# Floor-standing stirrer for large glass flasks

**Who and why**
- Kilo labs run reactions in 10 and 20 litre round flasks. Bench stirrers are too low and too weak for these, so the labs want a floor-standing overhead stirrer that also holds the flask.

**Vessel**
- Flask body 280 to 350 mm across, up to 180 N loaded, centre neck 55 mm clear.
- The shaft runs through our existing 16 mm stirrer gland, sold separately.

**Stirring**
- Paddle sweeps at least 180 mm, at low speeds too.
- 0 to 400 rpm, set and read on the machine; 1.4 N m at full speed.
- Paddle depth adjustable by 90 mm.

**Chemistry and cleaning**
- Wetted parts withstand water, ethanol, acetone and a 121 °C autoclave.
- The stand is wiped with 70% ethanol.

**Size and stability**
- Floor space 520 mm square, height 1.6 m, mass 45 kg without flask.
- Stands on a 10° slope.
- IEC 61010-1: withstands a sideways push of 20% of its weight at the top.

**Electrical**
- 120 V, 60 Hz, NEMA 5-15 outlet.
- Case and motor frame earthed through 0.1 ohm at most.

**Business**
- 300 a year.
- Works cost $1,300 at most.
- We build laboratory stands in small batches. Tooling for the whole product is limited to $15,000, and one fitter assembles each stand.

## Design

**A tall load on a small floor**

The flask decides the layout. A 350 mm sphere must hang clear of whatever holds it, with a drive above its neck, on 520 mm of floor. I put one column behind the flask, 229 mm from the stirring axis. That leaves 229 - 175 - 25 = 29 mm between glass and column. A portal with a leg on each side would be stiffer, but its legs stand where the user lifts the flask in.

A single 50 x 2 mm tube, free for 850 mm above its socket, gives about 82 N/mm at the motor. With some 11 kg up there it sways at about 14 Hz, and a two-bladed paddle at 450 rpm excites it at 15 Hz. A solid 50 mm bar would add 12.8 kg and take the stand past 45 kg. So I keep the tube and stand two 18 mm rods behind it, 85 mm back and 78 mm to either side, joined to it by a yoke 796 mm up. The rods resist the yoke's tilting, so the column must bend in an S, which at the yoke is about four times stiffer. With the yoke held level, the motor would sway at about 39 Hz; joints and feet lower that, so it must be measured against the 15 Hz.

The base should be heavy and low. A plain plate of 12 kg would be only 7 mm thick, too thin for good M10 threads. I weld a frame from 20 mm thick flat bar instead, also 12 kg, with two 40 mm bearers under the column foot and rubber feet right in the corners. A folded 1 mm stainless skin, 470 mm square, covers it and wipes clean. The four screws in its skirt also hold brackets that bolt the stand to the floor, as 520 mm is too narrow for its height.

**Holding the flask**

The flask sits in a cast ring on a silicone strip with a 220 mm opening, which takes both sphere sizes without touching metal. The ring's 16 mm stem runs through a clamp on the column. With the ring's own weight I count 200 N. At the stem's 15 mm press-fit end, 193 mm from the axis, that gives 200 x 193 / 331 = 117 MPa. With the ring slid 75 mm out, the 16 mm stem sees 200 x 274 / 402 = 136 MPa at the clamp's edge. Stainless 304 carries both, as it yields at 190 MPa or more. In the working position the hand screw bears on a flat of the stem, which keeps the ring level if the flask sits off centre.

The clamps hold by screws that press the column against the far side of the bore. Split clamps would need a slit and a pinch bolt in every casting. The clamps' screws on the column have brass tips, to spare the thin tube. At 1.6 N m each M6 presses with about 1.3 kN. Two of them, with the reaction at the far wall, hold roughly 600 N at a friction of 0.15.

**Getting 200 mm through a 55 mm neck**

A fixed paddle that passes the neck cannot sweep 180 mm. Loose hinged blades pass, but hang down at low speed. I use two PTFE wings side by side on one tight pin, spanning 200 mm when spread. Folded, they fit a circle of about 50 mm. I estimate 60 N mm of friction at each wing against 20 N mm from its weight, so a wing stays where it is put. Lowering the paddle onto the flask's bottom while turning it by hand spreads the wings again.

The shaft must be 16 mm for the gland, and inert. Solid PTFE would be over a hundred times less stiff than what I choose: a 12 mm stainless core in a 16 x 12 PTFE tube. A steel pin through the hub carries the torque and is sealed in by a welded PTFE plug. In the autoclave the 565 mm tube outgrows the core by about 113e-6 x 565 x 100 = 6.4 mm. It is welded to the hub and free at the top, and the coupling has an 8 mm deep counterbore, so a tube that has not quite shrunk back still fits.

**Driving a shaft that is never quite in line**

A four-pole 90 W motor alone gives about 0.6 N m at 1,500 rpm. A bought 3.3:1 gear motor gives 450 rpm and 1.6 N m. It is a capacitor-run induction motor with a tachogenerator, and a triac board regulates it; a three-phase motor with an inverter would cost more.

Column, arms and clamps will never line up exactly. With a rigid coupling, each millimetre of offset would load the guide bush with about 16 N. I put a universal joint under the motor, and a steady with an acetal bush 332 mm below its upper pivot. The bush's short land lets the shaft lean 2.9°, so motor and steady may be 15 mm out of line, or 9 mm with the steady fully raised. With the head 100 mm down as well, the lower fork enters the steady's cap and leaves only about 1 mm, so the steady must then be set 10 mm lower. Below the bush the shaft overhangs 354 mm. I estimate its first whirl at about 23 Hz in air, or 17 Hz with the steady fully raised, against 7.5 Hz running. With the paddle 100 mm down as well, and the steady set 10 mm lower for it, the overhang is 354 + 104 + 100 = 558 mm and the whirl about 14 Hz. That is below the two blades' 15 Hz, and liquid lowers it further, so the shaft will resonate within its speed range. It needs a thicker core in a thinner tube, worked out with the liquid's mass before release, and is still to be tested in liquid.

The motor plate hangs on two 18 mm arms, because on a single round arm it could roll.

**The controls**

On the base, the controller would sit under every spill. I put it on a 16 mm post above the column, with its floor 1,202 mm up, where the display can be read. A 73 N push at its top gives 73 x 380 / 402 = 69 MPa in the post. The price is weight high up.

**Making 300 a year**

Six shapes are aluminium castings: foot, yoke, cross clamp, ring, head clamp and motor plate. Dies for six would break the $15,000 limit, while sand patterns should fit it. They ask for 1.5° draft, filleted corners and bores cut after casting. Rods, column and frame bars are sawn from stock sizes. Joint, steady, hub and bush are turned. Case, skin and floor brackets are laser cut and folded, with no press tools. Gear motor, joint pins, hand screws, switch, potentiometer and connectors are bought.

One fitter builds from the floor up: frame, feet, skin with floor brackets, foot, column and rods; then the ring's clamp and the ring; then shaft and steady together; yoke, collar and head clamp; cap and post; arms and plate; then the joint. The motor is lowered onto its plate from above. The wired controller goes on last, and the motor is plugged into it.

**Check against the brief**

- Flask load: met; the stem and the clamp's grip are worked at 200 N.
- Flask sizes, neck width and gland diameter: met. With a 350 mm flask and the ring at 250 mm, the sphere's top is only 11 mm under the steady, so the steady must be raised for the neck. It can rise 114 mm, which leaves 125 mm for neck and gland; the buyer must still give their heights.
- Sweep: met when new, 200 mm at any speed once spread. The wings' friction after autoclaving is to be tested.
- Speed and torque: met by the motor's rating, 450 rpm and 1.6 N m, but with the steady raised and the paddle low not until the shaft has its thicker core. Smooth running near zero is to be tested.
- Paddle depth: met, about 100 mm. The head travels 103 mm. With the ring at its lowest, 64 mm down, a shaft 30 mm longer would bring the spread paddle to the bottom of a 350 mm flask after about 70 mm; this one hangs it higher, which gives 70 + 30 = 100 mm. With the ring at 250 mm, 100 - 64 = 36 mm of that are left.
- Floor space: met, 476 x 518 mm over the rear screws and the floor brackets; a 350 mm flask under the drive overhangs the front by 32 mm, which makes 508 mm. With the ring slid fully out it reaches 582 mm, and swung aside about 640 mm; whether it may pass 520 mm there is an open question to the buyer. Height: met, 1,447 mm. Mass: met, 37.2 kg.
- 10° slope: met. I estimate the centre of mass 525 mm up and 62 mm towards the column, so the worst direction tips at atan(151/525) = 16°.
- Push of 20% of weight, 73 N: met once the stand is bolted to the floor. Free, it tips at 365 x 151 / 1,447 = 38 N, and a base filling the 520 mm would reach only 44 N. So each skirt screw holds a 3 mm stainless bracket, 24 mm deep, within the (520 - 470) / 2 = 25 mm left free at either side. The front pair, 356 mm from the rear feet, holds (73 x 1,447 - 365 x 151) / 356 = 142 N, and 71 N on each bends its foot with 71 x 14.5 / 60 = 17 MPa. Each takes an M6 anchor, which the lab chooses for its floor. The lab has to drill that floor, can no longer shift the stand freely, and must not use it before all four are bolted down; the manual must say so. The buyer hasn't agreed to this yet and must be asked.
- Wetted parts: met by material, PTFE with PFA welds. The autoclave cycle is to be tested.
- Ethanol wiping: coated, stainless and plastic surfaces, to be tested.
- Supply and plug: met, 120 V, 60 Hz and NEMA 5-15P, but the cord is only 420 mm long and must be lengthened to reach an outlet. Earth resistance: to be tested; the stud's seat must be masked from paint, which isn't in the model yet, and the cover and motor have their own earth wires.
- Works cost and tooling: not costed; both must be priced against $1,300 and $15,000 before release. Sand patterns, stock bar, folded sheet and the bought gear motor serve both.

PTFE creeps, so the wing pin must be renewed when the wings droop. The bush wears too, and comes out once the shaft is removed, its side screw loosened and a cap unscrewed.

design.py (build123d, millimetres) builds the pieces and their assembly, and ends with product, the parts list, where each made piece names the folder of its shop programs. Its other words: bodies: what moves as one, the first standing still; joins: how the copies of a body hold; joints: a tree, each at 0 in the pose drawn; after: joints that move first; holds_by: the pair that keeps a setting, or hand, or load; stops: copies that meet at the end of a range; loops: pins that close a linkage; followers: pushed along until they touch; springs: their two ends; cables: drawn only; order: each copy with the way it comes from, and how far; show: about six seconds of the product at work; comes_out: pulls right out; slack: loose by nature, but captive; along: threaded on before the wire is fixed; pushed: stays until it is moved on; carries: the load of its use; yearly: how many are made in a year; spec: the ratings, loads, sizes and flows of such a product; turn: leaves its place by turning; harnesses: wires and cables with their ends, holds and runs, cut to length. Part 1 of 3:

FILE: design.py
"""Floor-stand overhead stirrer: a 90 W gear motor on a braced column turns a PTFE paddle in a flask."""
from math import asin, cos, degrees, radians, sin, sqrt, tan

from build123d import *


DRAFT = 1.5  # degrees, on all sand castings
BLEND = 3  # their inside corners
SLIDE = 0.1  # a clamp's bore over the bright bar that it takes
CORNER_GAP = 0.2  # where folded flanges meet

# Base: a stainless skin over a welded frame of flat bar
BASE, SKIRT, SKIN_T, SKIN_EDGE = 470, 29, 1, 0.2  # the skirt's cut edges are broken by this much
BAR_W, BAR_T, STIFFENER_W, STIFFENER_X = 40, 20, 10, (-225, -95)  # two rails, two bearers under the column, two stiffeners
SKIRT_GAP, SKIRT_TAP, SKIRT_DRILL = 0.8, 8, 11  # a washer at each skirt screw fills the gap
RAIL_L = BASE - 2 * (SKIN_T + SKIRT_GAP)
BEARER_L, RAIL_Y = RAIL_L - 2 * BAR_W, (RAIL_L - BAR_W) / 2
FOOT_D, FOOT_H, FOOT_SEAT = 38, 11, 5  # rubber feet, right in the corners
BASE_TOP = FOOT_H + BAR_T + SKIN_T
SKIRT_SCREW_X, SKIRT_SCREW_Z, SKIRT_HOLE = 143, 16, 5
BRACKET_W, BRACKET_H, BRACKET_OUT, BRACKET_T = 40, 26, 24, 3  # one under each skirt screw; bolted to the floor, they keep the stand from tipping
ANCHOR_HOLE, ANCHOR_OUT = 7, 14.5  # for an M6 floor anchor, with room for a socket beside the skirt screw

# Uprights
COLUMN_D, COLUMN_WALL, COLUMN_EDGE, COLUMN_X, COLUMN_TOP = 50, 2, 0.8, 137, 1040  # wall and lead-in
COLUMN_BORE = COLUMN_D + 0.4  # room for the tube's tolerance
BRACE_D, BRACE_X, BRACE_Y = 18, 85, 78  # from the column
SOLE_FRONT, SOLE_BACK, SOLE_W, SOLE_T, SOLE_R = -105, 103, 198, 17, 14
SOCKET_D, SOCKET_H, SOCKET_DEPTH, SOCKET_CORE = 72, 128, 90, 42  # depth and core
BOLT_X, BOLT_Y = (-86, 36), (-79, 79)
BOLTS = [(x, y) for x in BOLT_X for y in BOLT_Y]
BOLT_HOLE, BOLT_SEAT, BOLT_SEAT_Z = 11, 24, SOLE_T - 1.5
SPARE_D = 18  # a hole in foot and yoke that stays empty
COLUMN_Z = BASE_TOP + SOCKET_H - SOCKET_DEPTH
HUB_D = 66  # every casting that rides on the column
YOKE_Z, YOKE_T, YOKE_RIB, YOKE_WEB = 796, 18, 10, 10
YOKE_UP, YOKE_DOWN = 44, 11
BOSS_D, BOSS_H, SPARE_UP, BRACE_IN = 36, 36, 27, 28  # how deep the rods go in
BRACE_L = YOKE_Z - BOSS_H / 2 + BRACE_IN - BASE_TOP
COLLAR_Z, COLLAR_H = YOKE_Z + YOKE_UP, 46
COLLAR_RIM = [(33, 0), (34, 1), (34, 17), (36, 17), (38, 19), (38, 38), (36, 40), (32, 40), (32, COLLAR_H - 1), (31, COLLAR_H)]  # radius, height

# Cross clamps, ring and steady
AXIS_X = -92  # the stirring axis
ROD_D, ROD_OFF = 16, 40
CLAMP_H, CLAMP_BOSS, CLAMP_L = 52, 36, 54
SWING = degrees(asin(ROD_OFF / (COLUMN_X - AXIS_X)))  # aims an offset rod at the axis
ALONG = sqrt((COLUMN_X - AXIS_X) ** 2 - ROD_OFF**2)
RING_Z, RING_R, RING_H, RING_RIM = 250, 129, 22, 4
RING_SEAT_R, RING_BORE_R = 113, 111  # the liner stands on the ledge between them
RING_BOSS_D, RING_BOSS_X, RING_NECK = 32, 193, 6
LINER_T, LINER_H, LINER_ARC = 3, 8, 359.5  # a flask of up to 350 across rests on its edge and clears the sloping face by 2
STEM_PIN_D, STEM_PIN_L, STEM_L, STEM_PRESS = 15, 45, 138, 0.04  # its knurled end is pressed in
STEM_FLAT, STEM_FLAT_L, STEM_FLAT_Z = 1.5, 40, ALONG - RING_BOSS_X  # inside the clamp: the hand screw on it keeps the ring level
STEADY_Z, STEADY_D, STEADY_UP, STEADY_DOWN = 645, 36, 29, 66
STEADY_POCKET, STEADY_ROD_L = 15.5, 242
LID_T, LID_BORE, LID_FLATS, LID_FLAT_H = 7, 21.5, 34, 5  # the steady's caps
LID_THREAD, LID_PITCH, LID_SPIGOT, LID_TAP, RELIEF = 25, 1, 8, 10, 2  # they unscrew, so that the bush can be renewed
BUSH_D, BUSH_PLAY, BUSH_LAND, BUSH_RELIEF = 24, 0.5, 11, 20.5  # its short land lets the shaft lean 3 degrees
BUSH_L = STEADY_UP + STEADY_DOWN - 2 * LID_SPIGOT - 0.5
STAR_D, STAR_H, STAR_HUB, STAR_STUD = 32, 21, 10, 30  # DIN 6336
BRASS_TIP, BRASS_OUT = 2.9, 1.4  # on the set screws that hold a height

# Head
ARM_D, ARM_Y, ARM_Z, ARM_L, ARM_IN = 18, 50, 1010, 245, 38  # how deep the arms go in
HEAD_DOWN, HEAD_BOSS = 21, 34
HEAD_UP = COLUMN_TOP - ARM_Z
PLATE_FRONT, PLATE_BACK, PLATE_W, PLATE_T, PLATE_R = -52, 56, 132, 17, 12
PLATE_SEAT, PLATE_HOLE = PLATE_T / 2 + 1, 40
LUG, LUG_FROM, LUG_TO = 30, 52, 92
CAP_D, CAP_T, CAP_BOSS, CAP_H, CAP_SPIGOT, CAP_BORE = 54, 5, 34, 27, 25, 40  # spigot and bore
COLUMN_SEAT, CAP_PLAY = COLUMN_D - 2 * COLUMN_WALL + 0.5, 0.08  # the cap is bonded in a bored seat, as a press fit would stretch the thin tube

# Gear motor: 90 mm frame with an eared gearhead; holes 36 x 110, shaft 15 with a 5 mm keyway, 18 off centre
FRAME, EAR_L, EAR_W, EAR_T = 90, 66, 130, 12
EAR_HOLES = [(x, y) for x in (-18, 18) for y in (-55, 55)]
OUTPUT_OFF, OUTPUT_D, OUTPUT_L = 18, 15, 38
KEY, KEY_L, KEYWAY, HUB_KEYWAY, HUB_KEYWAY_W = 5, 20, 3, 2.3, 5.05  # DIN 6885 A; the hub's keyway is a D10 slip fit
DIMPLE_D, DIMPLE = 5.2, 2.5  # spotted in the shaft for the upper fork's screw, which so cannot slide off
GEARHEAD_H, FLANGE_H, COWL_Z, COWL_TOP, COWL_W, COWL_D = 68, 82, 184, 242, 98, 112
TERMINAL_X, TERMINAL_W, TERMINAL_Z, TERMINAL_H = 80, 54, 90, 50
GLAND_X, GLAND_TOP = 58, 168
MOTOR_X, MOTOR_Z = AXIS_X + OUTPUT_OFF, ARM_Z + PLATE_SEAT

# Universal joint and stirring shaft
PADDLE_ANGLE, JOINT_ANGLE = -32, -50
PIVOT_Z, PIVOT_PITCH, PIVOT_D = 958, 30, 5
PIVOT_SEAT, PIVOT_EYE = 4.97, 5.05  # reamed: the stock pin is tight in a fork's ears and runs in the link
FORK_D, FORK_ROOT, ROOT_R = 20, 12, 3  # forks and link end in a ball about each pivot
TONGUE, FORK_SLOT, LINK_D = 8, 8.2, 18
UPPER_D, UPPER_NECK = 24, (16, 22)  # its hub, and where that tapers to the fork
UPPER_L, UPPER_BORE, UPPER_SCREW = 45, 25, 32  # from the pivot
LOWER_L, LOWER_SCREW = 40, 27
GROWTH_D, GROWTH = 17, 8  # room in the lower fork for the sleeve, which outgrows its core by 6.4 at 121 C
FORK_END = PIVOT_Z - PIVOT_PITCH - LOWER_L
SHAFT_D, CORE_D, CORE_IN, CORE_FLAT, CORE_FLAT_L = 16, 12, 25, 1, 10
PADDLE_Z, PADDLE_D, PADDLE_H = 272, 36, 75  # at the middle of the wings' root; high enough to go down 100 in a 350 flask
SLEEVE_IN, SLEEVE_SEAT, CORE_FOOT = 8, SHAFT_D + 0.2, 19
CROSS_D, CROSS_L, CROSS_UP = 6, 26, 9  # the pin that drives and holds the hub, above the core's end
WING_SPAN, WING_H, WING_T, WING_PLAY = 200, 32, 6, 0.4
WING_RISE, WING_BELLY, WING_TOE = 30, 18, 40  # how far its upper and lower edges sweep up, and the radius that joins the lower to the tip
EYE, EYE_D, WING_FOLD = (0, 3), 6.5, 100  # both fold on one pin, to 48 across for the flask's neck
PIN_TIGHT = 0.05  # in hub and eyes: about 60 N mm of friction hold a wing against the 20 N mm of its weight
PIN_L, PIN_IN = 30, 12.5  # it lies flush in the far cheek, and ends in a blind hole of the near one
HUB_TOP = PADDLE_H - WING_H / 2
CORE_END = HUB_TOP - SLEEVE_IN - CORE_FOOT
SLEEVE_Z = PADDLE_Z + HUB_TOP - SLEEVE_IN
SLEEVE_L = FORK_END - SLEEVE_Z
CORE_L = CORE_FOOT + SLEEVE_L + CORE_IN

# Controller; places on it are (across, up, in) from the middle of its front
CASE_W, CASE_H, CASE_D, CASE_T, CASE_RETURN = 190, 245, 75, 2, 16
CASE_X, CASE_Z = 89, 1202
FILM_T, FILM_EDGE = 0.5, 2
COATED = CASE_T + 0.2  # what a snap-in part spans
DOUBLER_T, DOUBLER_W, DOUBLER_TONGUE, DOUBLER_HOLE = 4, 176, 40, 22  # stiffens the floor over the post
DOUBLER_IN = (6, 40, 73)  # its tongue's tip, its front edge and its rear edge
SPIGOT_D, SPIGOT_H, SPIGOT_BORE, SPIGOT_PCD = 36, 31, 25, 26
SPIGOT_TAP, SPIGOT_DRILL = 10, 13
POST_SEAT = 12  # the post stands on the rim of this hole at both ends
POST_Z = COLUMN_TOP + CAP_H - CAP_BORE
POST_L = CASE_Z - SPIGOT_H + SPIGOT_BORE - POST_Z
DISPLAY_AT, DISPLAY_W, DISPLAY_H = (-37, 84), 50.3, 19
WINDOW_W, WINDOW_H, WINDOW_T = 62, 31, 1
SWITCH_AT, SWITCH_HOLE, SWITCH_BEZEL, SWITCH_KEY = (65, -95), 20, 23, 2
POT_AT, POT_HOLE, POT_TAB, TAB_HOLE = (-57, -92), 7.3, 7.8, 3
GX_AT, CORD_AT, FUSE_AT, EARTH_AT = (42, 26), (66, 55), (-62, 56), (-28, 30)  # in the floor: across, in
GX_D, GX_PLUG_L, CORD_D, GRIP_HOLE, FUSE_D = 20, 46, 6.2, 11.1, 12
GX_FLATS, GRIP_FLATS, FUSE_FLATS = 19, 10, 11.2  # across their double-D cut-outs
SPIGOT_AT = (0, COLUMN_X - CASE_X)
BOARD_W, BOARD_H, BOARD_T, BOARD_UP, STANDOFF = 144, 130, 1.6, 42, 8
BOARD_HOLES = [*[(x, y) for x in (-67, 67) for y in (-60, 60)], (0, -60)]  # the fifth backs the terminals
CLINCH_HOLE = 4.2  # M3 self-clinching standoffs and nuts
EARTH_WASHER, RING_TAG, EARTH_NUT = 0.5, 0.8, 5  # the cord's earth lies on a toothed washer, under a lock nut of its own
TAB_AT, TAB_W, TAB_T, TAB_L = (0, -85), 6.3, 0.8, 10  # earths the back cover
COVER_SCREWS = [(x, y) for x in (-85, 85) for y in (-100, 100)]
PLUG_AT, PLUG_L = (380, 30, 825), 52

# Mains switch: a sprung plunger in the rocker tips a contact blade over a knife edge; depths are from the rocker's pivot
ROCKER_D, ROCKER_TILT, SWITCH_PLAY = 16.6, 10, 0.2  # rocker and blade each tilt this far to either side
ROCKER_UNDER, TRUNNION_D, TRUNNION_SPAN, TRUNNION_PLAY = 4, 2, 18.4, 0.05
GUIDE_W, GUIDE_L, GUIDE_BORE, PLUNGER_D, PLUNGER_STROKE = 5.8, 8.8, 2.6, 2.5, 0.5
KNIFE_EDGE, SWITCH_FLOOR, BLADE_W, BLADE_L, BLADE_T, BLADE_EAR = 11, 12.5, 4, 9, 0.6, 4
SPADE_Y, SPADE_W, SPADE_T = 3.5, 4.8, 0.8
SPRING_D, SPRING_WIRE, SPRING_FREE, SPRING_FITTED, SPRING_RATE = 2.4, 0.35, 8.5, 6, 2.2  # music wire, 8 active coils; the rate in N/mm
PLUNGER_NOSE = (KNIFE_EDGE * cos(radians(ROCKER_TILT)) - BLADE_T - PLUNGER_D / 2) / cos(radians(2 * ROCKER_TILT))  # the centre of its ball end

UP = (Align.CENTER, Align.CENTER, Align.MIN)
DOWN = (Align.CENTER, Align.CENTER, Align.MAX)


def facing(origin, way):
    return Location(Plane(origin=origin, z_dir=way))


def radial(angle, z, r):
    way = Vector(cos(radians(angle)), sin(radians(angle)), 0)
    return facing(way * r + Vector(0, 0, z), way)


# Where each screw's tip bears, with +z out along the screw
BRACES = [(BRACE_X, -BRACE_Y), (BRACE_X, BRACE_Y)]
SOCKET_TIPS = [radial(0, z, COLUMN_D / 2) for z in (62, 108)]
SOLE_TIPS = [facing((x + BRACE_D / 2, y, SOLE_T / 2), (1, 0, 0)) for x, y in BRACES]
YOKE_TIPS = [radial(a, 24, COLUMN_D / 2) for a in (-105, 105)]
BOSS_TIPS = [facing((x + BRACE_D / 2, y, 0), (1, 0, 0)) for x, y in BRACES]
COLLAR_TIPS = [radial(a, 9, COLUMN_D / 2) for a in (-60, 60, 180)]
CLAMP_TIPS = [radial(a, 0, COLUMN_D / 2) for a in (30, 150)]
STAR_TIP = radial(-90, 0, ROD_OFF + ROD_D / 2)
BUSH_TIP = radial(-70, -22, (BUSH_D - SLIDE) / 2)
HEAD_TIPS = [radial(0, z, COLUMN_D / 2) for z in (-9, 17)]
ARM_TIPS = [facing((16, y, ARM_D / 2), (0, 0, 1)) for y in (-ARM_Y, ARM_Y)]
LUG_TIPS = [facing((x, y, -ARM_D / 2), (0, 0, -1)) for x in (64, 82) for y in (-ARM_Y, ARM_Y)]
CAP_TIP = radial(10, 16, ROD_D / 2)
SPIGOT_TIP = radial(0, 12, ROD_D / 2)
UPPER_TIP = radial(180, UPPER_SCREW, OUTPUT_D / 2 - DIMPLE)
LOWER_TIP = radial(0, LOWER_SCREW, CORE_D / 2 - CORE_FLAT)
FRAME_SCREWS = [radial(-48, z, FRAME / 2) for z in (107, 131)]
SKIRT_SCREWS = [facing((x, s * BASE / 2, SKIRT_SCREW_Z), (0, s, 0)) for s in (-1, 1) for x in (-SKIRT_SCREW_X, SKIRT_SCREW_X)]
SKIRT_TAPS = [facing((x, BAR_W / 2, SKIRT_SCREW_Z - FOOT_H), (0, 1, 0)) for x in (-SKIRT_SCREW_X, SKIRT_SCREW_X)]
LID_SEATS = [Pos(0, 0, STEADY_UP), Pos(0, 0, -STEADY_DOWN) * Rot(180, 0, 0)]
WING_PIN = facing((EYE[0], -PIN_IN, EYE[1]), (0, 1, 0))
KEY_SEAT = Pos(OUTPUT_D / 2 - KEYWAY, 0, UPPER_L - KEY_L / 2) * Rot(0, 90, 0)
FEET = [(x, y) for x in (-RAIL_Y, RAIL_Y) for y in (-RAIL_Y, RAIL_Y)]
GX_PINS, GX_CUPS = [*[(5.5 * cos(radians(72 * k)), 5.5 * sin(radians(72 * k))) for k in range(5)], (0, 0)], -13.5
SPIGOT_SCREWS = [(SPIGOT_PCD / 2 * cos(radians(a)), SPIGOT_PCD / 2 * sin(radians(a))) for a in (60, 180, 300)]
SPIGOT_HOLES = [(SPIGOT_AT[0] + y, SPIGOT_AT[1] + x) for x, y in SPIGOT_SCREWS]


def tap(tips, d, wall):
    """Threads through a wall, from the bore outward."""
    with Locations(*[tip * Pos(0, 0, -2) for tip in tips]):
        Cylinder(d / 2, wall + 4, align=UP, mode=Mode.SUBTRACT)


def drilled(place, d, depth):
    """A blind hole that ends in the drill's point, down from place."""
    with Locations(place):
        Cylinder(d / 2, depth, align=DOWN, mode=Mode.SUBTRACT)
    with Locations(place * Pos(0, 0, -depth) * Rot(180, 0, 0)):
        Cone(d / 2, 0, d / 2 / tan(radians(59)), align=UP, mode=Mode.SUBTRACT)


def flats(across, start, end):
    """Two flats on a round body, from z = start to end."""
    with Locations((0, 0, start)), GridLocations(1, 2 * across, 1, 2):
        Box(2 * across, across, end - start, align=UP, mode=Mode.SUBTRACT)


def drafted(outline, up, down):
    """A cast body that narrows both ways from the parting at z = 0."""
    with BuildPart() as body:
        extrude(outline, amount=down, taper=DRAFT)
        mirror(about=Plane.XY, mode=Mode.REPLACE)
        extrude(outline, amount=up, taper=DRAFT)
    return body.part


def barrel(d, up, down):
    with BuildSketch() as outline:
        Circle(d / 2)
    return drafted(outline.sketch, up, down)


def turned(*points):
    """A solid about z through (radius, z) corners."""
    with BuildPart() as body:
        with BuildSketch(Plane.XZ):
            Polygon(*points, align=None)
        revolve(axis=Axis.Z)
    return body.part


def spigot(d, length):
    """The corners of a fitted end with its lead-in, up to a shoulder at z = 0."""
    return [(d / 2 - 0.5, -length), (d / 2, 1 - length), (d / 2, 0)]


def rod(d, length, edge=1):
    with BuildPart() as bar:
        Cylinder(d / 2, length, align=UP)
        chamfer(bar.edges().filter_by(GeomType.CIRCLE), edge)
    return bar.part


def folded_box(w, h, depth, t):
    """A sheet at z = 0 with four flanges folded up at a radius of t; those at +-x lap the ends of the others."""
    with BuildPart() as box:
        for plane, span, bend_l, wall_l in ((Plane.XZ, w, h - 4 * t, h), (Plane.YZ, h, w - 4 * t, w - 2 * (t + CORNER_GAP))):
            with BuildSketch(plane):
                with Locations((0, depth)):
                    RectangleRounded(span, 2 * depth, 2 * t)
                    RectangleRounded(span - 2 * t, 2 * depth - 2 * t, t, mode=Mode.SUBTRACT)
                Rectangle(span, 4 * t, mode=Mode.INTERSECT)
            extrude(amount=bend_l / 2, both=True)
            with BuildSketch(plane):
                with Locations((0, depth / 2 + t)), GridLocations(span - t, 1, 2, 1):
                    Rectangle(t, depth - 2 * t)
            extrude(amount=wall_l / 2, both=True)
    return box.part


# ---------------------------------------------------------------- base and uprights


def make_base_skin():
    with BuildPart() as skin:
        add(mirror(folded_box(BASE, BASE, SKIRT, SKIN_T), Plane.XY, mode=Mode.PRIVATE))
        rim = skin.edges().group_by(Axis.Z)[0].filter_by(lambda e: e.length > SKIRT)
        corners = skin.edges().filter_by(Axis.Z).filter_by(lambda e: e.length > SKIRT / 2 and abs(e.center().Y) > BASE / 2 - SKIN_T / 2)
        chamfer([*rim, *corners], SKIN_EDGE)
        with Locations(*[(COLUMN_X + x, y) for x, y in BOLTS]):
            Hole(BOLT_HOLE / 2)
        with Locations(*[Pos(0, 0, -BASE_TOP) * screw for screw in SKIRT_SCREWS]):
            Cylinder(SKIRT_HOLE / 2, 3 * SKIN_T, mode=Mode.SUBTRACT)
    return skin.part


def make_floor_bracket():
    """Its back lies on the skirt at y = 0, its foot on the floor."""
    with BuildPart() as bracket:
        with BuildSketch(Plane.YZ) as section:
            Polygon((0, 0), (BRACKET_OUT, 0), (BRACKET_OUT, BRACKET_T), (BRACKET_T, BRACKET_T), (BRACKET_T, BRACKET_H), (0, BRACKET_H), align=None)
            for corner, r in (((0, 0), 2 * BRACKET_T), ((BRACKET_T, BRACKET_T), BRACKET_T)):
                fillet(section.vertices().sort_by_distance(corner)[0], r)
        extrude(amount=BRACKET_W / 2, both=True)
        fillet([*bracket.edges().filter_by(Axis.Z).group_by(Axis.Y)[-1], *bracket.edges().filter_by(Axis.Y).group_by(Axis.Z)[-1]], 4)
        with Locations((0, ANCHOR_OUT)):
            Hole(ANCHOR_HOLE / 2)
        with Locations(facing((0, 0, SKIRT_SCREW_Z), (0, 1, 0))):
            Cylinder(SKIRT_HOLE / 2, 3 * BRACKET_T, mode=Mode.SUBTRACT)
    return bracket.part


def make_base_rail():
    with BuildPart() as rail:
        Box(RAIL_L, BAR_W, BAR_T, align=UP)
        with Locations((-RAIL_Y, 0), (RAIL_Y, 0)):  # for the feet
            Hole(6 / 2)
        for place in SKIRT_TAPS:
            drilled(place, 3.3, SKIRT_DRILL)
        with Locations(*SKIRT_TAPS):
            Cylinder(4 / 2, SKIRT_TAP, align=DOWN, mode=Mode.SUBTRACT)
    return rail.part


def make_base_bearer():
    with BuildPart() as bearer:
        Box(BAR_W, BEARER_L, BAR_T, align=UP)
        with Locations(*[(0, y) for y in BOLT_Y]):
            Hole(10 / 2)
    return bearer.part


def make_base_stiffener():
    with BuildPart() as stiffener:
        Box(STIFFENER_W, BEARER_L, BAR_T, align=UP)
    return stiffener.part


def column_foot_casting():
    with BuildPart() as foot:
        with BuildSketch():
            with Locations(((SOLE_FRONT + SOLE_BACK) / 2, 0)):
                RectangleRounded(SOLE_BACK - SOLE_FRONT, SOLE_W, SOLE_R)
        extrude(amount=SOLE_T, taper=DRAFT)
        fillet(foot.edges().group_by(Axis.Z)[-1], 2)
        with Locations((0, 0, SOLE_T)):
            Cone(SOCKET_D / 2 + (SOCKET_H - SOLE_T) * tan(radians(DRAFT)), SOCKET_D / 2, SOCKET_H - SOLE_T, align=UP)
        root, rim = foot.edges(Select.LAST).filter_by(GeomType.CIRCLE).sort_by(Axis.Z)
        fillet([root, rim], BLEND)
    return foot.part


def make_column_foot():
    with BuildPart() as foot:
        add(column_foot_casting())
        with Locations((0, 0, SOCKET_H)):
            CounterBoreHole(SOCKET_CORE / 2, COLUMN_BORE / 2, SOCKET_DEPTH)
        with Locations(*[(x, y, SOLE_T) for x, y in BOLTS]):
            CounterBoreHole(BOLT_HOLE / 2, BOLT_SEAT / 2, SOLE_T - BOLT_SEAT_Z)
        with Locations(*BRACES):
            Hole((BRACE_D + SLIDE) / 2)
        with Locations((BRACE_X, 0)):
            Hole(SPARE_D / 2)
        tap(SOCKET_TIPS, 8, 13)
        tap(SOLE_TIPS, 6, 9)
    return foot.part


def make_column():
    with BuildPart() as column:
        add(rod(COLUMN_D, COLUMN_TOP - COLUMN_Z, COLUMN_EDGE))
        with Locations((0, 0, COLUMN_TOP - COLUMN_Z)):
            CounterBoreHole(COLUMN_D / 2 - COLUMN_WALL, COLUMN_SEAT / 2, CAP_SPIGOT + 2)
    return column.part


def make_brace_rod():
    return rod(BRACE_D, BRACE_L)


def yoke_casting():
    corners = [(0, 0), *BRACES]
    with BuildPart() as yoke:
        with BuildSketch(mode=Mode.PRIVATE) as frame:
            Polygon(*corners, align=None)
            offset(amount=YOKE_RIB)
        add(drafted(frame.sketch, YOKE_T / 2, YOKE_T / 2))
        add(barrel(HUB_D, YOKE_UP, YOKE_DOWN))
        with Locations(*BRACES):
            add(barrel(BOSS_D, BOSS_H / 2, BOSS_H / 2))
        with Locations((BRACE_X, 0)):
            add(barrel(BOSS_D + 2, SPARE_UP, YOKE_DOWN))
        fillet([e for e in yoke.edges().filter_by(GeomType.CIRCLE) if abs(e.center().Z - YOKE_T / 2) < 0.01], BLEND)
        with BuildSketch(Plane.XY.offset(YOKE_WEB - YOKE_T / 2), mode=Mode.PRIVATE) as pockets:  # between the ribs
            Polygon(*corners, align=None)
            Rectangle(3 * BRACE_X, YOKE_RIB, mode=Mode.SUBTRACT)
            Circle(HUB_D / 2 + BLEND + 1, mode=Mode.SUBTRACT)
            with Locations(*BRACES, (BRACE_X, 0)):
                Circle(BOSS_D / 2 + BLEND + 2, mode=Mode.SUBTRACT)
            fillet(pockets.vertices(), BLEND + 1)
        extrude(pockets.sketch, amount=YOKE_T - YOKE_WEB, taper=-DRAFT, mode=Mode.SUBTRACT)
        fillet([e for f in yoke.faces().filter_by(Plane.XY) if abs(f.center().Z - YOKE_WEB + YOKE_T / 2) < 0.01 for e in f.edges()], 2)
    return yoke.part


def make_yoke():
    with BuildPart() as yoke:
        add(yoke_casting())
        Hole(COLUMN_BORE / 2)
        with Locations((BRACE_X, 0)):
            Hole(SPARE_D / 2)
        with Locations(*[(x, y, -BOSS_H / 2) for x, y in BRACES]):
            Cylinder((BRACE_D + SLIDE) / 2, BRACE_IN, align=UP, mode=Mode.SUBTRACT)
        tap(YOKE_TIPS, 6, 8)
        tap(BOSS_TIPS, 6, 9)
    return yoke.part


def make_collar():
    with BuildPart() as collar:
        add(turned((COLUMN_BORE / 2, 0), *COLLAR_RIM, (COLUMN_BORE / 2, COLLAR_H)))
        tap(COLLAR_TIPS, 6, 9)
    return collar.part


# ---------------------------------------------------------------- clamps, ring and steady


def clamp_casting(up, down, boss, near, far):
    """A hub for the column, crossed by a round-ended web that reaches from y = near to far."""
    with BuildSketch() as plan:
        Rectangle(CLAMP_L, 4 * HUB_D)
    with BuildPart() as clamp:
        with BuildSketch(Plane.YZ):
            with Locations(((near + far) / 2, 0)):
                SlotCenterToCenter(far - near, boss)
        extrude(amount=CLAMP_L, both=True)
        add(drafted(plan.sketch, boss, boss), mode=Mode.INTERSECT)
        add(barrel(HUB_D, up, down))
        fillet([e for e in clamp.edges().filter_by(GeomType.CIRCLE) if abs(abs(e.center().Z) - boss / 2) < 0.01], 2)
        fillet([e for e in clamp.edges().filter_by(GeomType.CIRCLE) if not -down + 0.01 < e.center().Z < up - 0.01], 2)
    return clamp.part


def cross_clamp_casting():
    return clamp_casting(CLAMP_H / 2, CLAMP_H / 2, CLAMP_BOSS, -ROD_OFF, 0)


def make_cross_clamp():
    with BuildPart() as clamp:
        add(cross_clamp_casting())
        Hole(COLUMN_BORE / 2)
        with Locations(facing((0, -ROD_OFF, 0), (1, 0, 0))):
            Hole((ROD_D + SLIDE) / 2)
        tap([*CLAMP_TIPS, STAR_TIP], 6, 10)
    return clamp.part


def ring_casting():
    lean, half = tan(radians(DRAFT)), RING_H / 2
    with BuildPart() as ring:
        with BuildSketch(Plane.XZ) as section:
            Polygon((RING_BORE_R + (half - LINER_H) * lean, -half), (RING_R - half * lean, -half), (RING_R, 0), (RING_R - half * lean, half), (RING_R - RING_RIM, half),
                    (RING_SEAT_R + LINER_H * lean, 0), (RING_SEAT_R, -LINER_H), (RING_BORE_R, -LINER_H), align=None)
            fillet(section.vertices().group_by(Axis.Y)[-1], 2.5)
            fillet(section.vertices().group_by(Axis.Y)[0], 1.5)
        revolve(axis=Axis.Z)
        with Locations(facing((RING_R - 2, 0, 0), (1, 0, 0))):
            Cone(half - 1, RING_BOSS_D / 2, RING_NECK, align=UP)
        with Locations(facing((RING_BOSS_X, 0, 0), (1, 0, 0))):
            Cylinder(RING_BOSS_D / 2, RING_BOSS_X - (RING_R - 2 + RING_NECK), align=DOWN)
    return ring.part


def make_ring():
    with BuildPart() as ring:
        add(ring_casting())
        drilled(facing((RING_BOSS_X, 0, 0), (1, 0, 0)), STEM_PIN_D, STEM_PIN_L + 2)
    return ring.part


def make_ring_liner():  # one strip, butted behind the boss
    with BuildPart() as liner:
        with BuildSketch(Plane.XZ):
            with Locations((RING_SEAT_R - LINER_T, 0)):
                Rectangle(LINER_T, LINER_H, align=Align.MIN)
        revolve(axis=Axis.Z, revolution_arc=LINER_ARC)
    return liner.part


STEM = [*spigot(STEM_PIN_D + STEM_PRESS, STEM_PIN_L), (ROD_D / 2, 0), (ROD_D / 2, STEM_L - 1), (ROD_D / 2 - 1, STEM_L)]


def make_ring_stem():
    with BuildPart() as stem:
        add(turned((0, -STEM_PIN_L), *STEM, (0, STEM_L)))
        with Locations((0, -ROD_D / 2, STEM_FLAT_Z)):
            Box(ROD_D, 2 * STEM_FLAT, STEM_FLAT_L, mode=Mode.SUBTRACT)
    return stem.part


def make_steady_housing():
    with BuildPart() as housing:
        with Locations((0, 0, -STEADY_DOWN)):
            add(rod(STEADY_D, STEADY_UP + STEADY_DOWN, 0.5))
        Hole(BUSH_D / 2)
        with Locations(*LID_SEATS):
            Cylinder(LID_THREAD / 2, LID_TAP, align=DOWN, mode=Mode.SUBTRACT)
        with Locations(radial(0, 0, STEADY_POCKET)):
            Cylinder((ROD_D + SLIDE) / 2, STEADY_D, align=UP, mode=Mode.SUBTRACT)
        tap([BUSH_TIP], 4, 6)
    return housing.part


def make_steady_rod():
    return rod(ROD_D, STEADY_ROD_L)


LID = [(LID_THREAD / 2 - 0.8, -LID_SPIGOT), (LID_THREAD / 2, 0.8 - LID_SPIGOT), (LID_THREAD / 2, -RELIEF), (LID_THREAD / 2 - 0.8, -RELIEF), (LID_THREAD / 2 - 0.8, 0),
       (STEADY_D / 2 - 0.5, 0), (STEADY_D / 2, 0.5), (STEADY_D / 2, LID_T - 1), (STEADY_D / 2 - 1, LID_T)]


def make_steady_cap():
    with BuildPart() as cap:
        add(turned((LID_BORE / 2, -LID_SPIGOT), *LID, (LID_BORE / 2, LID_T)))
        flats(LID_FLATS, LID_T - LID_FLAT_H, LID_T)
    return cap.part


def make_steady_bush():  # a wear part: it slips in, and its screw keeps it from turning
    with BuildPart() as bush:
        add(rod(BUSH_D - SLIDE, BUSH_L, 0.5))
        Hole((SHAFT_D + BUSH_PLAY) / 2)
        for end in (Pos(0, 0, BUSH_L), Rot(180, 0, 0)):
            drilled(end, BUSH_RELIEF, (BUSH_L - BUSH_LAND) / 2)
    return bush.part


# ---------------------------------------------------------------- head


def head_clamp_casting():
    return clamp_casting(HEAD_UP, HEAD_DOWN, HEAD_BOSS, -ARM_Y, ARM_Y)


def make_head_clamp():
    with BuildPart() as head:
        add(head_clamp_casting())
        Hole(COLUMN_BORE / 2)
        with Locations(*[facing((0, y, 0), (1, 0, 0)) for y in (-ARM_Y, ARM_Y)]):
            Hole((ARM_D + SLIDE) / 2)
        tap([*HEAD_TIPS, *ARM_TIPS], 6, 8)
    return head.part


def make_arm():
    return rod(ARM_D, ARM_L)


def motor_plate_casting():
    with BuildPart() as plate:
        with BuildSketch(mode=Mode.PRIVATE) as outline:
            with Locations(((PLATE_FRONT + PLATE_BACK) / 2, 0)):
                RectangleRounded(PLATE_BACK - PLATE_FRONT, PLATE_W, PLATE_R)
        add(drafted(outline.sketch, PLATE_T / 2, PLATE_T / 2))
        with BuildSketch(mode=Mode.PRIVATE) as lug:
            RectangleRounded(LUG_TO - LUG_FROM + 4, LUG + 3, BLEND)
        with Locations(*[((LUG_FROM + LUG_TO) / 2 - 2, y) for y in (-ARM_Y, ARM_Y)]):
            add(drafted(lug.sketch, LUG / 2, LUG / 2))
        with BuildSketch():  # the gearhead's seat
            RectangleRounded(FRAME - 2, EAR_W - 2, PLATE_R / 2)
        extrude(amount=PLATE_SEAT)
    return plate.part


def make_motor_plate():
    with BuildPart() as plate:
        add(motor_plate_casting())
        with Locations((-OUTPUT_OFF, 0)):
            Hole(PLATE_HOLE / 2)
        with Locations(*EAR_HOLES):
            Hole(8 / 2)
        with Locations(*[facing((LUG_TO - ARM_IN, y, 0), (1, 0, 0)) for y in (-ARM_Y, ARM_Y)]):
            Cylinder((ARM_D + SLIDE) / 2, ARM_IN + 1, align=UP, mode=Mode.SUBTRACT)
        tap(LUG_TIPS, 6, 6)
    return plate.part


CAP = [*spigot(COLUMN_SEAT - CAP_PLAY, CAP_SPIGOT), (CAP_D / 2, 0), (CAP_D / 2, CAP_T - 1), (CAP_D / 2 - 1, CAP_T), (CAP_BOSS / 2, CAP_T), (CAP_BOSS / 2, CAP_H - 1), (CAP_BOSS / 2 - 1, CAP_H)]


def make_column_cap():
    with BuildPart() as cap:
        add(turned((0, -CAP_SPIGOT), *CAP, (0, CAP_H)))
        with Locations((0, 0, CAP_H)):
            CounterBoreHole(POST_SEAT / 2, (ROD_D + SLIDE) / 2, CAP_BORE)
        tap([CAP_TIP], 6, 9)
    return cap.part


def make_post():
    return rod(ROD_D, POST_L, 0.5)


def make_gear_motor():
    with BuildPart() as motor:
        with BuildSketch():
            RectangleRounded(EAR_L, EAR_W, 5)
            with Locations(*EAR_HOLES):
                Circle(8.5 / 2, mode=Mode.SUBTRACT)
        extrude(amount=EAR_T)
        with BuildSketch():
            RectangleRounded(FRAME, FRAME, 5)
        extrude(amount=FLANGE_H)
        with BuildSketch(Plane.XY.offset(EAR_T)), GridLocations(FRAME, FRAME, 2, 2):  # waisted corners
            RectangleRounded(24, 24, 6)
        extrude(amount=GEARHEAD_H - EAR_T - 5, mode=Mode.SUBTRACT)
        with BuildSketch(Plane.XY.offset(GEARHEAD_H)):  # the seam under the motor's flange
            Rectangle(FRAME + 2, FRAME + 2)
            RectangleRounded(FRAME - 1.6, FRAME - 1.6, 5, mode=Mode.SUBTRACT)
        extrude(amount=0.8, mode=Mode.SUBTRACT)
        with Locations((0, 0, FLANGE_H)):
            Cylinder(FRAME / 2 - 0.1, COWL_Z - FLANGE_H + 20, align=UP)
            with PolarLocations(52, 4, 45):  # frame bolts
                Cylinder(5, 6, align=UP)
        with Locations((-FRAME / 2, 0, 30)):  # rating plate
            Box(1, 50, 26)
        with BuildSketch(Plane.XY.offset(COWL_Z)) as cowl:
            Rectangle(COWL_W, COWL_W)
            Circle(COWL_D / 2, mode=Mode.INTERSECT)
            fillet(cowl.vertices(), 10)
        extrude(amount=COWL_TOP - COWL_Z)
        fillet(motor.edges().group_by(Axis.Z)[-1], 3)
        with BuildSketch(Plane.XY.offset(COWL_TOP)):  # air inlet
            for r in (34, 25.5, 17, 8.5):
                Circle(r + 2)
                Circle(r - 2, mode=Mode.SUBTRACT)
            for angle in (45, 135):
                Rectangle(COWL_W, 4, rotation=angle, mode=Mode.SUBTRACT)
        extrude(amount=-6, mode=Mode.SUBTRACT)
        with Locations(*[radial(a, COWL_Z + 15, COWL_W / 2) for a in (-90, 90, 180)]):  # cowl screws
            Cone(3.5, 2.5, 2.5, align=UP)
        with Locations((TERMINAL_X / 2 + 15, 0, TERMINAL_Z)):
            Box(TERMINAL_X - 30, TERMINAL_W, TERMINAL_H, align=UP)
        fillet(motor.faces().sort_by(Axis.X)[-1].edges(), 4)
        with BuildSketch(Plane.XY.offset(TERMINAL_Z + TERMINAL_H)), Locations((GLAND_X, 0)):
            RegularPolygon(10, 6)
        extrude(amount=GLAND_TOP - TERMINAL_Z - TERMINAL_H - 8)
        with Locations((GLAND_X, 0, GLAND_TOP)):
            Cone(8.5, 5, 8, align=DOWN)
        with Locations(*FRAME_SCREWS):
            Cylinder(4 / 2, 8, align=DOWN, mode=Mode.SUBTRACT)
        with Locations((-OUTPUT_OFF, 0)):
            Cylinder(34 / 2, 7, align=DOWN)
            Cylinder(OUTPUT_D / 2 + 0.05, 40, mode=Mode.SUBTRACT)
    return motor.part


def make_motor_shaft():
    with BuildPart() as shaft:
        with Locations((0, 0, -OUTPUT_L)):
            add(rod(OUTPUT_D - 0.03, OUTPUT_L + 19.9, 0.5))
        with BuildSketch(Pos(0, 0, PIVOT_Z - MOTOR_Z) * KEY_SEAT):
            SlotOverall(KEY_L, KEY)
        extrude(amount=KEY, mode=Mode.SUBTRACT)
        with Locations(Pos(0, 0, PIVOT_Z - MOTOR_Z) * UPPER_TIP):
            Cylinder(DIMPLE_D / 2, DIMPLE, align=UP, mode=Mode.SUBTRACT)
    return shaft.part


def make_key():
    with BuildPart() as key:
        with BuildSketch():
            SlotOverall(KEY_L, KEY)
        extrude(amount=KEY)
        chamfer(key.edges().filter_by(Plane.XY), 0.3)
    return key.part


# ---------------------------------------------------------------- universal joint, shaft and paddle


UPPER_HUB = [(FORK_D / 2, UPPER_NECK[0]), (UPPER_D / 2, UPPER_NECK[1]), (UPPER_D / 2, UPPER_L - 0.5), (UPPER_D / 2 - 0.5, UPPER_L)]
LOWER_HUB = [(FORK_D / 2, LOWER_L - 0.5), (FORK_D / 2 - 0.5, LOWER_L)]


def fork(outline, screw):
    """The pivot lies along y at the origin; the hub rises along z."""
    r = FORK_D / 2
    with BuildPart() as hub:
        with BuildSketch(Plane.XZ):
            with BuildLine():
                CenterArc((0, 0), r, -90, 90)
                Polyline((r, 0), *outline, (0, outline[-1][1]), (0, -r))
            make_face()
        revolve(axis=Axis.Z)
        with BuildSketch(Plane.YZ):
            with Locations((0, FORK_ROOT)):
                RectangleRounded(FORK_SLOT, 2 * FORK_D, ROOT_R, align=(Align.CENTER, Align.MAX))
        extrude(amount=FORK_D, both=True, mode=Mode.SUBTRACT)
        with Locations(Plane.XZ):
            Hole(PIVOT_SEAT / 2)
        tap([screw], 5, 8)
    return hub.part


def make_upper_fork():
    with BuildPart() as upper:
        add(fork(UPPER_HUB, UPPER_TIP))
        drilled(Pos(0, 0, UPPER_L), OUTPUT_D, UPPER_BORE)
        with Locations((0, 0, UPPER_L)):
            Box(OUTPUT_D / 2 + HUB_KEYWAY, HUB_KEYWAY_W, KEY_L + 1, align=(Align.MIN, Align.CENTER, Align.MAX), mode=Mode.SUBTRACT)
    return upper.part


def make_lower_fork():
    with BuildPart() as lower:
        add(fork(LOWER_HUB, LOWER_TIP))
        with Locations((0, 0, LOWER_L)):
            CounterBoreHole(CORE_D / 2, GROWTH_D / 2, GROWTH, CORE_IN)
    return lower.part


def make_link():
    """Two round-nosed tongues at right angles; the lower pivot lies along x at the origin."""
    with BuildPart() as link:
        with BuildSketch(Plane.XZ):
            with Locations((0, PIVOT_PITCH / 2)):
                SlotCenterToCenter(PIVOT_PITCH, LINK_D, rotation=90)
            split(bisect_by=Plane.YZ)
        revolve(axis=Axis.Z)
        for end in (Rot(0, 0, 90), Pos(0, 0, PIVOT_PITCH) * Rot(180, 0, 0)):
            with BuildSketch(Plane(end * Location(Plane.YZ))):
                with Locations((0, FORK_ROOT - LINK_D)), GridLocations(TONGUE + LINK_D, 1, 2, 1):
                    RectangleRounded(LINK_D, 2 * LINK_D, ROOT_R)
            extrude(amount=LINK_D, both=True, mode=Mode.SUBTRACT)
            with Locations(end * Rot(90, 0, 0)):
                Hole(PIVOT_EYE / 2)
    return link.part


CORE_FLAT_Z = CORE_L - CORE_IN + LOWER_L - LOWER_SCREW  # if the screw slackens, the flat's end catches the shaft
CORE = [(CORE_D / 2 - 1, 0), (CORE_D / 2, 1), (CORE_D / 2, CORE_L - CORE_IN - 2), (CORE_D / 2 - 0.02, CORE_L - CORE_IN - 1), (CORE_D / 2 - 0.02, CORE_L - 1), (CORE_D / 2 - 1, CORE_L)]
CORE_ANGLE = JOINT_ANGLE - 90
CORE_CROSS = radial(PADDLE_ANGLE + 90 - CORE_ANGLE, CROSS_UP, CORE_D / 2)


def make_shaft_core():
    with BuildPart() as core:
        add(turned((0, 0), *CORE, (0, CORE_L)))
        with Locations((CORE_D / 2, 0, CORE_FLAT_Z)):
            Box(2 * CORE_FLAT, CORE_D, CORE_FLAT_L, mode=Mode.SUBTRACT)
        with Locations(CORE_CROSS):
            Hole(CROSS_D / 2)
    return core.part


def make_shaft_sleeve():  # stock tube: with both at 200 C it slides over the core with 0.25 to spare; it is welded into the hub, and free at the top
    return turned((CORE_D / 2, 0), (SHAFT_D / 2, 0), (SHAFT_D / 2, SLEEVE_L), (CORE_D / 2, SLEEVE_L))


PADDLE_SLOT = 2 * (WING_T + WING_PLAY)
HUB_CROSS = radial(90, CORE_END + CROSS_UP, -CROSS_L / 2)  # the floor of the cross pin's hole
HUB_PLUG_L = (PADDLE_D - CROSS_L) / 2 - 0.3


def make_paddle_hub():
    with BuildPart() as hub:
        with Locations((0, 0, -WING_H / 2)):
            add(rod(PADDLE_D, PADDLE_H, 2))
        Box(PADDLE_D, PADDLE_SLOT, WING_H, mode=Mode.SUBTRACT)  # its roof stops the wings, open and folded
        with Locations(WING_PIN * Pos(0, 0, -1)):
            Cylinder(EYE_D / 2, PADDLE_D, align=UP, mode=Mode.SUBTRACT)
        drilled(Pos(0, 0, HUB_TOP), CORE_D, HUB_TOP - CORE_END + 1)
        with Locations((0, 0, HUB_TOP)):  # the countersink takes the weld
            CounterSinkHole(SLEEVE_SEAT / 2, SLEEVE_SEAT / 2 + 1, SLEEVE_IN, 90)
        with Locations(HUB_CROSS):
            Cylinder(CROSS_D / 2, PADDLE_D, align=UP, mode=Mode.SUBTRACT)
    return hub.part


def make_hub_plug():  # seals the cross pin in
    with BuildPart() as plug:
        Cylinder(CROSS_D / 2, HUB_PLUG_L, align=UP)
    return plug.part


def wing_outline():
    root, tip, half = PADDLE_D / 2, WING_SPAN / 2, WING_H / 2
    corner = EYE[0] - (half - EYE[1]) * tan(radians(WING_FOLD / 2))
    heel = corner + WING_H * tan(radians(WING_FOLD - 90))  # folded, the edge down to it lies against the slot's roof
    with BuildSketch() as outline:
        with BuildLine():
            Polyline((0, -half), (heel, -half), (corner, half), (root, half))
            TangentArc((root, half), (tip, half + WING_RISE), tangent=(1, 0))
            Line((tip, half + WING_RISE), (tip, WING_BELLY - half))
            TangentArc((0, -half), (tip, WING_BELLY - half), tangent=(1, 0))
        make_face()
        fillet(outline.vertices().sort_by_distance((tip, -half))[0], WING_TOE)
        fillet(outline.vertices().sort_by_distance((corner, half))[0], half - EYE[1] + 1)
        fillet([outline.vertices().sort_by_distance(end)[0] for end in ((heel, -half), (tip, half + WING_RISE))], 1)
    return outline.sketch


def make_wing():  # it stays as set on its tight pin; the flask's neck folds it, and turning it down on the flask's bottom spreads it
    with BuildPart() as wing:
        extrude(wing_outline(), amount=WING_T, dir=(0, 0, 1))
        with Locations(EYE):
            Hole(EYE_D / 2)
    return wing.part


def make_wing_pin():
    return rod(EYE_D + PIN_TIGHT, PIN_L, 0.5)


# ---------------------------------------------------------------- controller


def make_case_socket():
    with BuildPart() as socket:
        add(rod(SPIGOT_D, SPIGOT_H))
        with Locations(Rot(180, 0, 0)):
            CounterBoreHole(POST_SEAT / 2, (ROD_D + SLIDE) / 2, SPIGOT_BORE)
        for x, y in SPIGOT_SCREWS:
            drilled(Pos(x, y, SPIGOT_H), 3.3, SPIGOT_DRILL)
        with Locations(*[(x, y, SPIGOT_H) for x, y in SPIGOT_SCREWS]):
            Cylinder(4 / 2, SPIGOT_TAP, align=DOWN, mode=Mode.SUBTRACT)
        tap([SPIGOT_TIP], 6, 10)
    return socket.part


def panel_openings(switch_hole=SWITCH_HOLE):
    with BuildSketch() as openings:
        with Locations(DISPLAY_AT):
            Rectangle(DISPLAY_W + 1.2, DISPLAY_H + 1.2)
        with Locations(SWITCH_AT):
            Circle(switch_hole / 2)
            with Locations((0, SWITCH_HOLE / 2)):  # notch for its key
                Rectangle(SWITCH_KEY + 0.4, 2)
        with Locations(POT_AT):
            Circle(POT_HOLE / 2)
    return openings.sketch


def floor_openings():
    with BuildSketch() as openings:
        for place, d, across in ((CORD_AT, GRIP_HOLE, GRIP_FLATS), (GX_AT, GX_D + 0.2, GX_FLATS), (FUSE_AT, FUSE_D + 0.2, FUSE_FLATS)):
            with Locations(place):
                Circle(d / 2)
                with GridLocations(1, across + 2, 1, 2):
                    Rectangle(d, 2, mode=Mode.SUBTRACT)
        with Locations(EARTH_AT):
            Circle(4 / 2)
        with Locations(*SPIGOT_HOLES):
            Circle(4.5 / 2)
    return openings.sketch

def make_case():
    """Its front lies at z = 0. The four corner seams are welded shut and dressed; they are drawn open"""
    t = CASE_T
    with BuildPart() as case:
        add(folded_box(CASE_W, CASE_H, CASE_D - 2 * t, t))
        with BuildSketch(Plane.XZ):  # returns for the back cover
            with Locations((0, CASE_D / 2)):
                RectangleRounded(CASE_W, CASE_D, 2 * t)
                RectangleRounded(CASE_W - 2 * t, CASE_D - 2 * t, t, mode=Mode.SUBTRACT)
            with Locations((0, CASE_D - t)), GridLocations(CASE_W - CASE_RETURN, 1, 2, 1):
                mask = Rectangle(CASE_RETURN, 2 * t, mode=Mode.PRIVATE)
            add(mask, mode=Mode.INTERSECT)
        extrude(amount=CASE_H / 2 - 2 * t, both=True)
        with Locations((0, 0, CASE_D)), GridLocations(1, CASE_H - t, 1, 2):
            Box(CASE_W - 2 * (t + CORNER_GAP), t, 2 * t, align=DOWN)
        extrude(panel_openings(), amount=t, mode=Mode.SUBTRACT)
        extrude(Plane.XZ.offset(CASE_H / 2 - t) * floor_openings(), amount=t, mode=Mode.SUBTRACT)
        with Locations((POT_AT[0] + POT_TAB, POT_AT[1])):
            Hole(TAB_HOLE / 2, t)
        with Locations(*[(x, y + BOARD_UP) for x, y in BOARD_HOLES]):
            Hole(CLINCH_HOLE / 2, t)
        with Locations(*[(x, y, CASE_D) for x, y in COVER_SCREWS]):
            Hole(CLINCH_HOLE / 2, t)
    return case.part


def make_case_doubler():
    tip, front, rear = DOUBLER_IN
    with BuildPart() as doubler:
        with BuildSketch() as outline:
            for width, start in ((DOUBLER_W, front), (DOUBLER_TONGUE, tip)):
                with Locations((0, (start + rear) / 2)):
                    Rectangle(width, rear - start)
            fillet(outline.vertices(), 2)
            with Locations(CORD_AT, FUSE_AT):
                Circle(DOUBLER_HOLE / 2, mode=Mode.SUBTRACT)
            with Locations(*SPIGOT_HOLES):
                Circle(4.5 / 2, mode=Mode.SUBTRACT)
        extrude(amount=DOUBLER_T)
    return doubler.part


def make_back_cover():
    with BuildPart() as cover:
        with BuildSketch():
            RectangleRounded(CASE_W - 2, CASE_H, 2)
            with Locations(*COVER_SCREWS):
                Circle(3.4 / 2, mode=Mode.SUBTRACT)
        extrude(amount=CASE_T)
    return cover.part


def make_front_film():
    with BuildPart() as film:
        with BuildSketch():
            RectangleRounded(CASE_W - 4 * CASE_T, CASE_H - 4 * CASE_T, FILM_EDGE)
            add(panel_openings(SWITCH_BEZEL + 1), mode=Mode.SUBTRACT)
        extrude(amount=FILM_T)
    return film.part


def make_display_window():
    with BuildPart() as window:
        with BuildSketch():
            RectangleRounded(WINDOW_W, WINDOW_H, 1)
        extrude(amount=WINDOW_T)
    return window.part


def make_board():
    with BuildPart() as board:
        with BuildSketch():
            Rectangle(BOARD_W, BOARD_H)
            with Locations(*BOARD_HOLES):
                Circle(3.2 / 2, mode=Mode.SUBTRACT)
        extrude(amount=BOARD_T)
    return board.part


# ---------------------------------------------------------------- bought electrical parts and knobs


def make_display():
    with BuildPart() as display:
        Box(DISPLAY_W, DISPLAY_H, STANDOFF, align=UP)
        with BuildSketch(Plane.XY.offset(STANDOFF)), GridLocations(12.7, 1, 4, 1):  # four digits of seven bars
            with GridLocations(1, 6.4, 1, 3):
                Rectangle(5, 1.2)
            with GridLocations(6.8, 6.4, 2, 2):
                Rectangle(1.2, 5)
        extrude(amount=-0.3, mode=Mode.SUBTRACT)
    return display.part


def make_switch_body():
    r, slope = SWITCH_HOLE / 2 - 0.15, tan(radians(ROCKER_TILT))
    with BuildPart() as body:
        Cylinder(SWITCH_BEZEL / 2, 2, align=UP)
        fillet(body.edges().group_by(Axis.Z)[-1], 1)
        Cylinder(r, 14, align=DOWN)
        with Locations((0, r)):  # key
            Box(SWITCH_KEY, 1.8, 5, align=DOWN)
        with BuildSketch(Plane.XZ):  # sprung wings
            Polygon((-r - 0.7, -COATED), (-r + 1, -9), (r - 1, -9), (r + 0.7, -COATED), align=None)
        extrude(amount=2.5, both=True)
        with BuildPart(mode=Mode.SUBTRACT):  # the rocker's seat: the two slopes of its floor are the stops
            Sphere(ROCKER_D / 2 + SWITCH_PLAY)
            with BuildSketch(Plane.YZ), Locations((0, -ROCKER_UNDER / cos(radians(ROCKER_TILT)))):
                Polygon((0, 0), (-r, -r * slope), (-r, -r), (r, -r), (r, -r * slope), align=None)
            extrude(amount=r, both=True, mode=Mode.SUBTRACT)
        Cylinder((TRUNNION_D + TRUNNION_PLAY) / 2, TRUNNION_SPAN + SWITCH_PLAY, rotation=(0, 90, 0), mode=Mode.SUBTRACT)
        with BuildSketch(Plane.YZ), Locations((0, -SWITCH_FLOOR)):  # the blade's well: knife edge and rest are one terminal, the fixed contact is the other
            Trapezoid(BLADE_L + 2 * SWITCH_FLOOR * slope, SWITCH_FLOOR, 90 + ROCKER_TILT, align=(Align.CENTER, Align.MIN))
            Polygon((-SPADE_T, 0), (SPADE_T, 0), (0, SWITCH_FLOOR - KNIFE_EDGE), align=None, mode=Mode.SUBTRACT)
            with GridLocations(2 * SPADE_Y, 1, 2, 1):
                Rectangle(SPADE_T, SWITCH_FLOOR - KNIFE_EDGE - (SPADE_Y + SPADE_T / 2) * slope, align=(Align.CENTER, Align.MIN), mode=Mode.SUBTRACT)
        extrude(amount=BLADE_W / 2 + SWITCH_PLAY, both=True, mode=Mode.SUBTRACT)
        with Locations((0, -SPADE_Y, -14), (0, SPADE_Y, -14)):
            Box(SPADE_W, SPADE_T, 8, align=DOWN)
    return body.part


def make_switch_rocker():
    with BuildPart() as rocker:
        Sphere(ROCKER_D / 2)
        with Locations((0, 0, -ROCKER_UNDER)):
            Box(20, 20, 8, align=DOWN, mode=Mode.SUBTRACT)
        for tilt, side in ((ROCKER_TILT, Align.MIN), (-ROCKER_TILT, Align.MAX)):
            with Locations(Pos(0, 0, 3) * Rot(tilt, 0, 0)):
                Box(25, 25, 16, align=(Align.CENTER, side, Align.MIN), mode=Mode.SUBTRACT)
        Cylinder(TRUNNION_D / 2, TRUNNION_SPAN, rotation=(0, 90, 0))
        Box(BLADE_W, GUIDE_W, GUIDE_L, align=DOWN)
        Cylinder(GUIDE_BORE / 2, GUIDE_L, align=DOWN, mode=Mode.SUBTRACT)
    return rocker.part


def make_switch_spring():
    return washer(SPRING_D - 2 * SPRING_WIRE, SPRING_D, SPRING_FITTED)


def make_switch_plunger():
    with BuildPart() as plunger:
        Sphere(PLUNGER_D / 2)
        Cylinder(PLUNGER_D / 2, PLUNGER_NOSE - SPRING_FITTED, align=UP)
    return plunger.part


def make_switch_contact_blade():  # if the contact sticks, the rocker's guide tears it open by an ear
    with BuildPart() as blade:
        Box(BLADE_W, BLADE_L, BLADE_T, align=UP)
        with GridLocations(1, BLADE_L - BLADE_T, 1, 2):
            Box(BLADE_W, BLADE_T, BLADE_EAR, align=UP)
    return blade.part


def make_pot_body():
    with BuildPart() as body:
        Cylinder(16.5 / 2, 8.5, align=DOWN)
        Cylinder(7 / 2, 7, align=UP)
        with Locations((0, 6.25, -2.6)):
            Box(14, 12.5, 1.4)
        with Locations((0, 8.75, -3.55)), GridLocations(5, 1, 3, 1):  # solder lugs
            Box(2.2, 17.5, 0.5)
        with Locations((-POT_TAB, 0, 0.5)):
            Box(0.9, 2.4, 1.9)
        with Locations((0, 0, -1.5)):
            Cylinder(3.06, 9, align=UP, mode=Mode.SUBTRACT)
    return body.part


def make_pot_shaft():
    with BuildPart() as shaft:
        with Locations((0, 0, -1.4)):
            add(rod(6, 21.4, 0.5))
        with Locations((0, 3, 15)):
            Box(6, 3, 10, mode=Mode.SUBTRACT)
    return shaft.part


def make_knob():
    with BuildPart() as knob:
        with BuildSketch():
            Circle(10)
            with PolarLocations(10.3, 20):
                Circle(0.8, mode=Mode.SUBTRACT)
        extrude(amount=22)
        Cylinder(11.5, 3, align=UP)
        Cylinder(7, 4.5, align=UP, mode=Mode.SUBTRACT)  # room for the nut
        Cylinder(3, 7.5, align=UP, mode=Mode.SUBTRACT)
        with BuildSketch():  # 6 mm D shaft
            Circle(3)
            with Locations((0, 3)):
                Rectangle(6, 3, mode=Mode.SUBTRACT)
        extrude(amount=17, mode=Mode.SUBTRACT)
    return knob.part


def make_knob_cap():
    with BuildPart() as cap:
        Cylinder(9.5, 2.5, align=UP)
        fillet(cap.edges().group_by(Axis.Z)[-1], 1.5)
    return cap.part


def make_motor_socket():  # GX20, six contacts; each joint behind it is covered with shrink sleeve, left undrawn
    with BuildPart() as socket:
        add(turned((0, -8.5), (GX_D / 2, -8.5), (GX_D / 2, -2.5), (12, -2.5), (12, 0), (GX_D / 2, 0), (GX_D / 2, 13), (8.5, 13), (8.5, 1), (0, 1)))
        flats(GX_FLATS - 0.2, 0, 13)
        with Locations(*[(x, y, GX_CUPS) for x, y in GX_PINS]):  # solder cups
            Cylinder(0.75, 5, align=UP)
    return socket.part
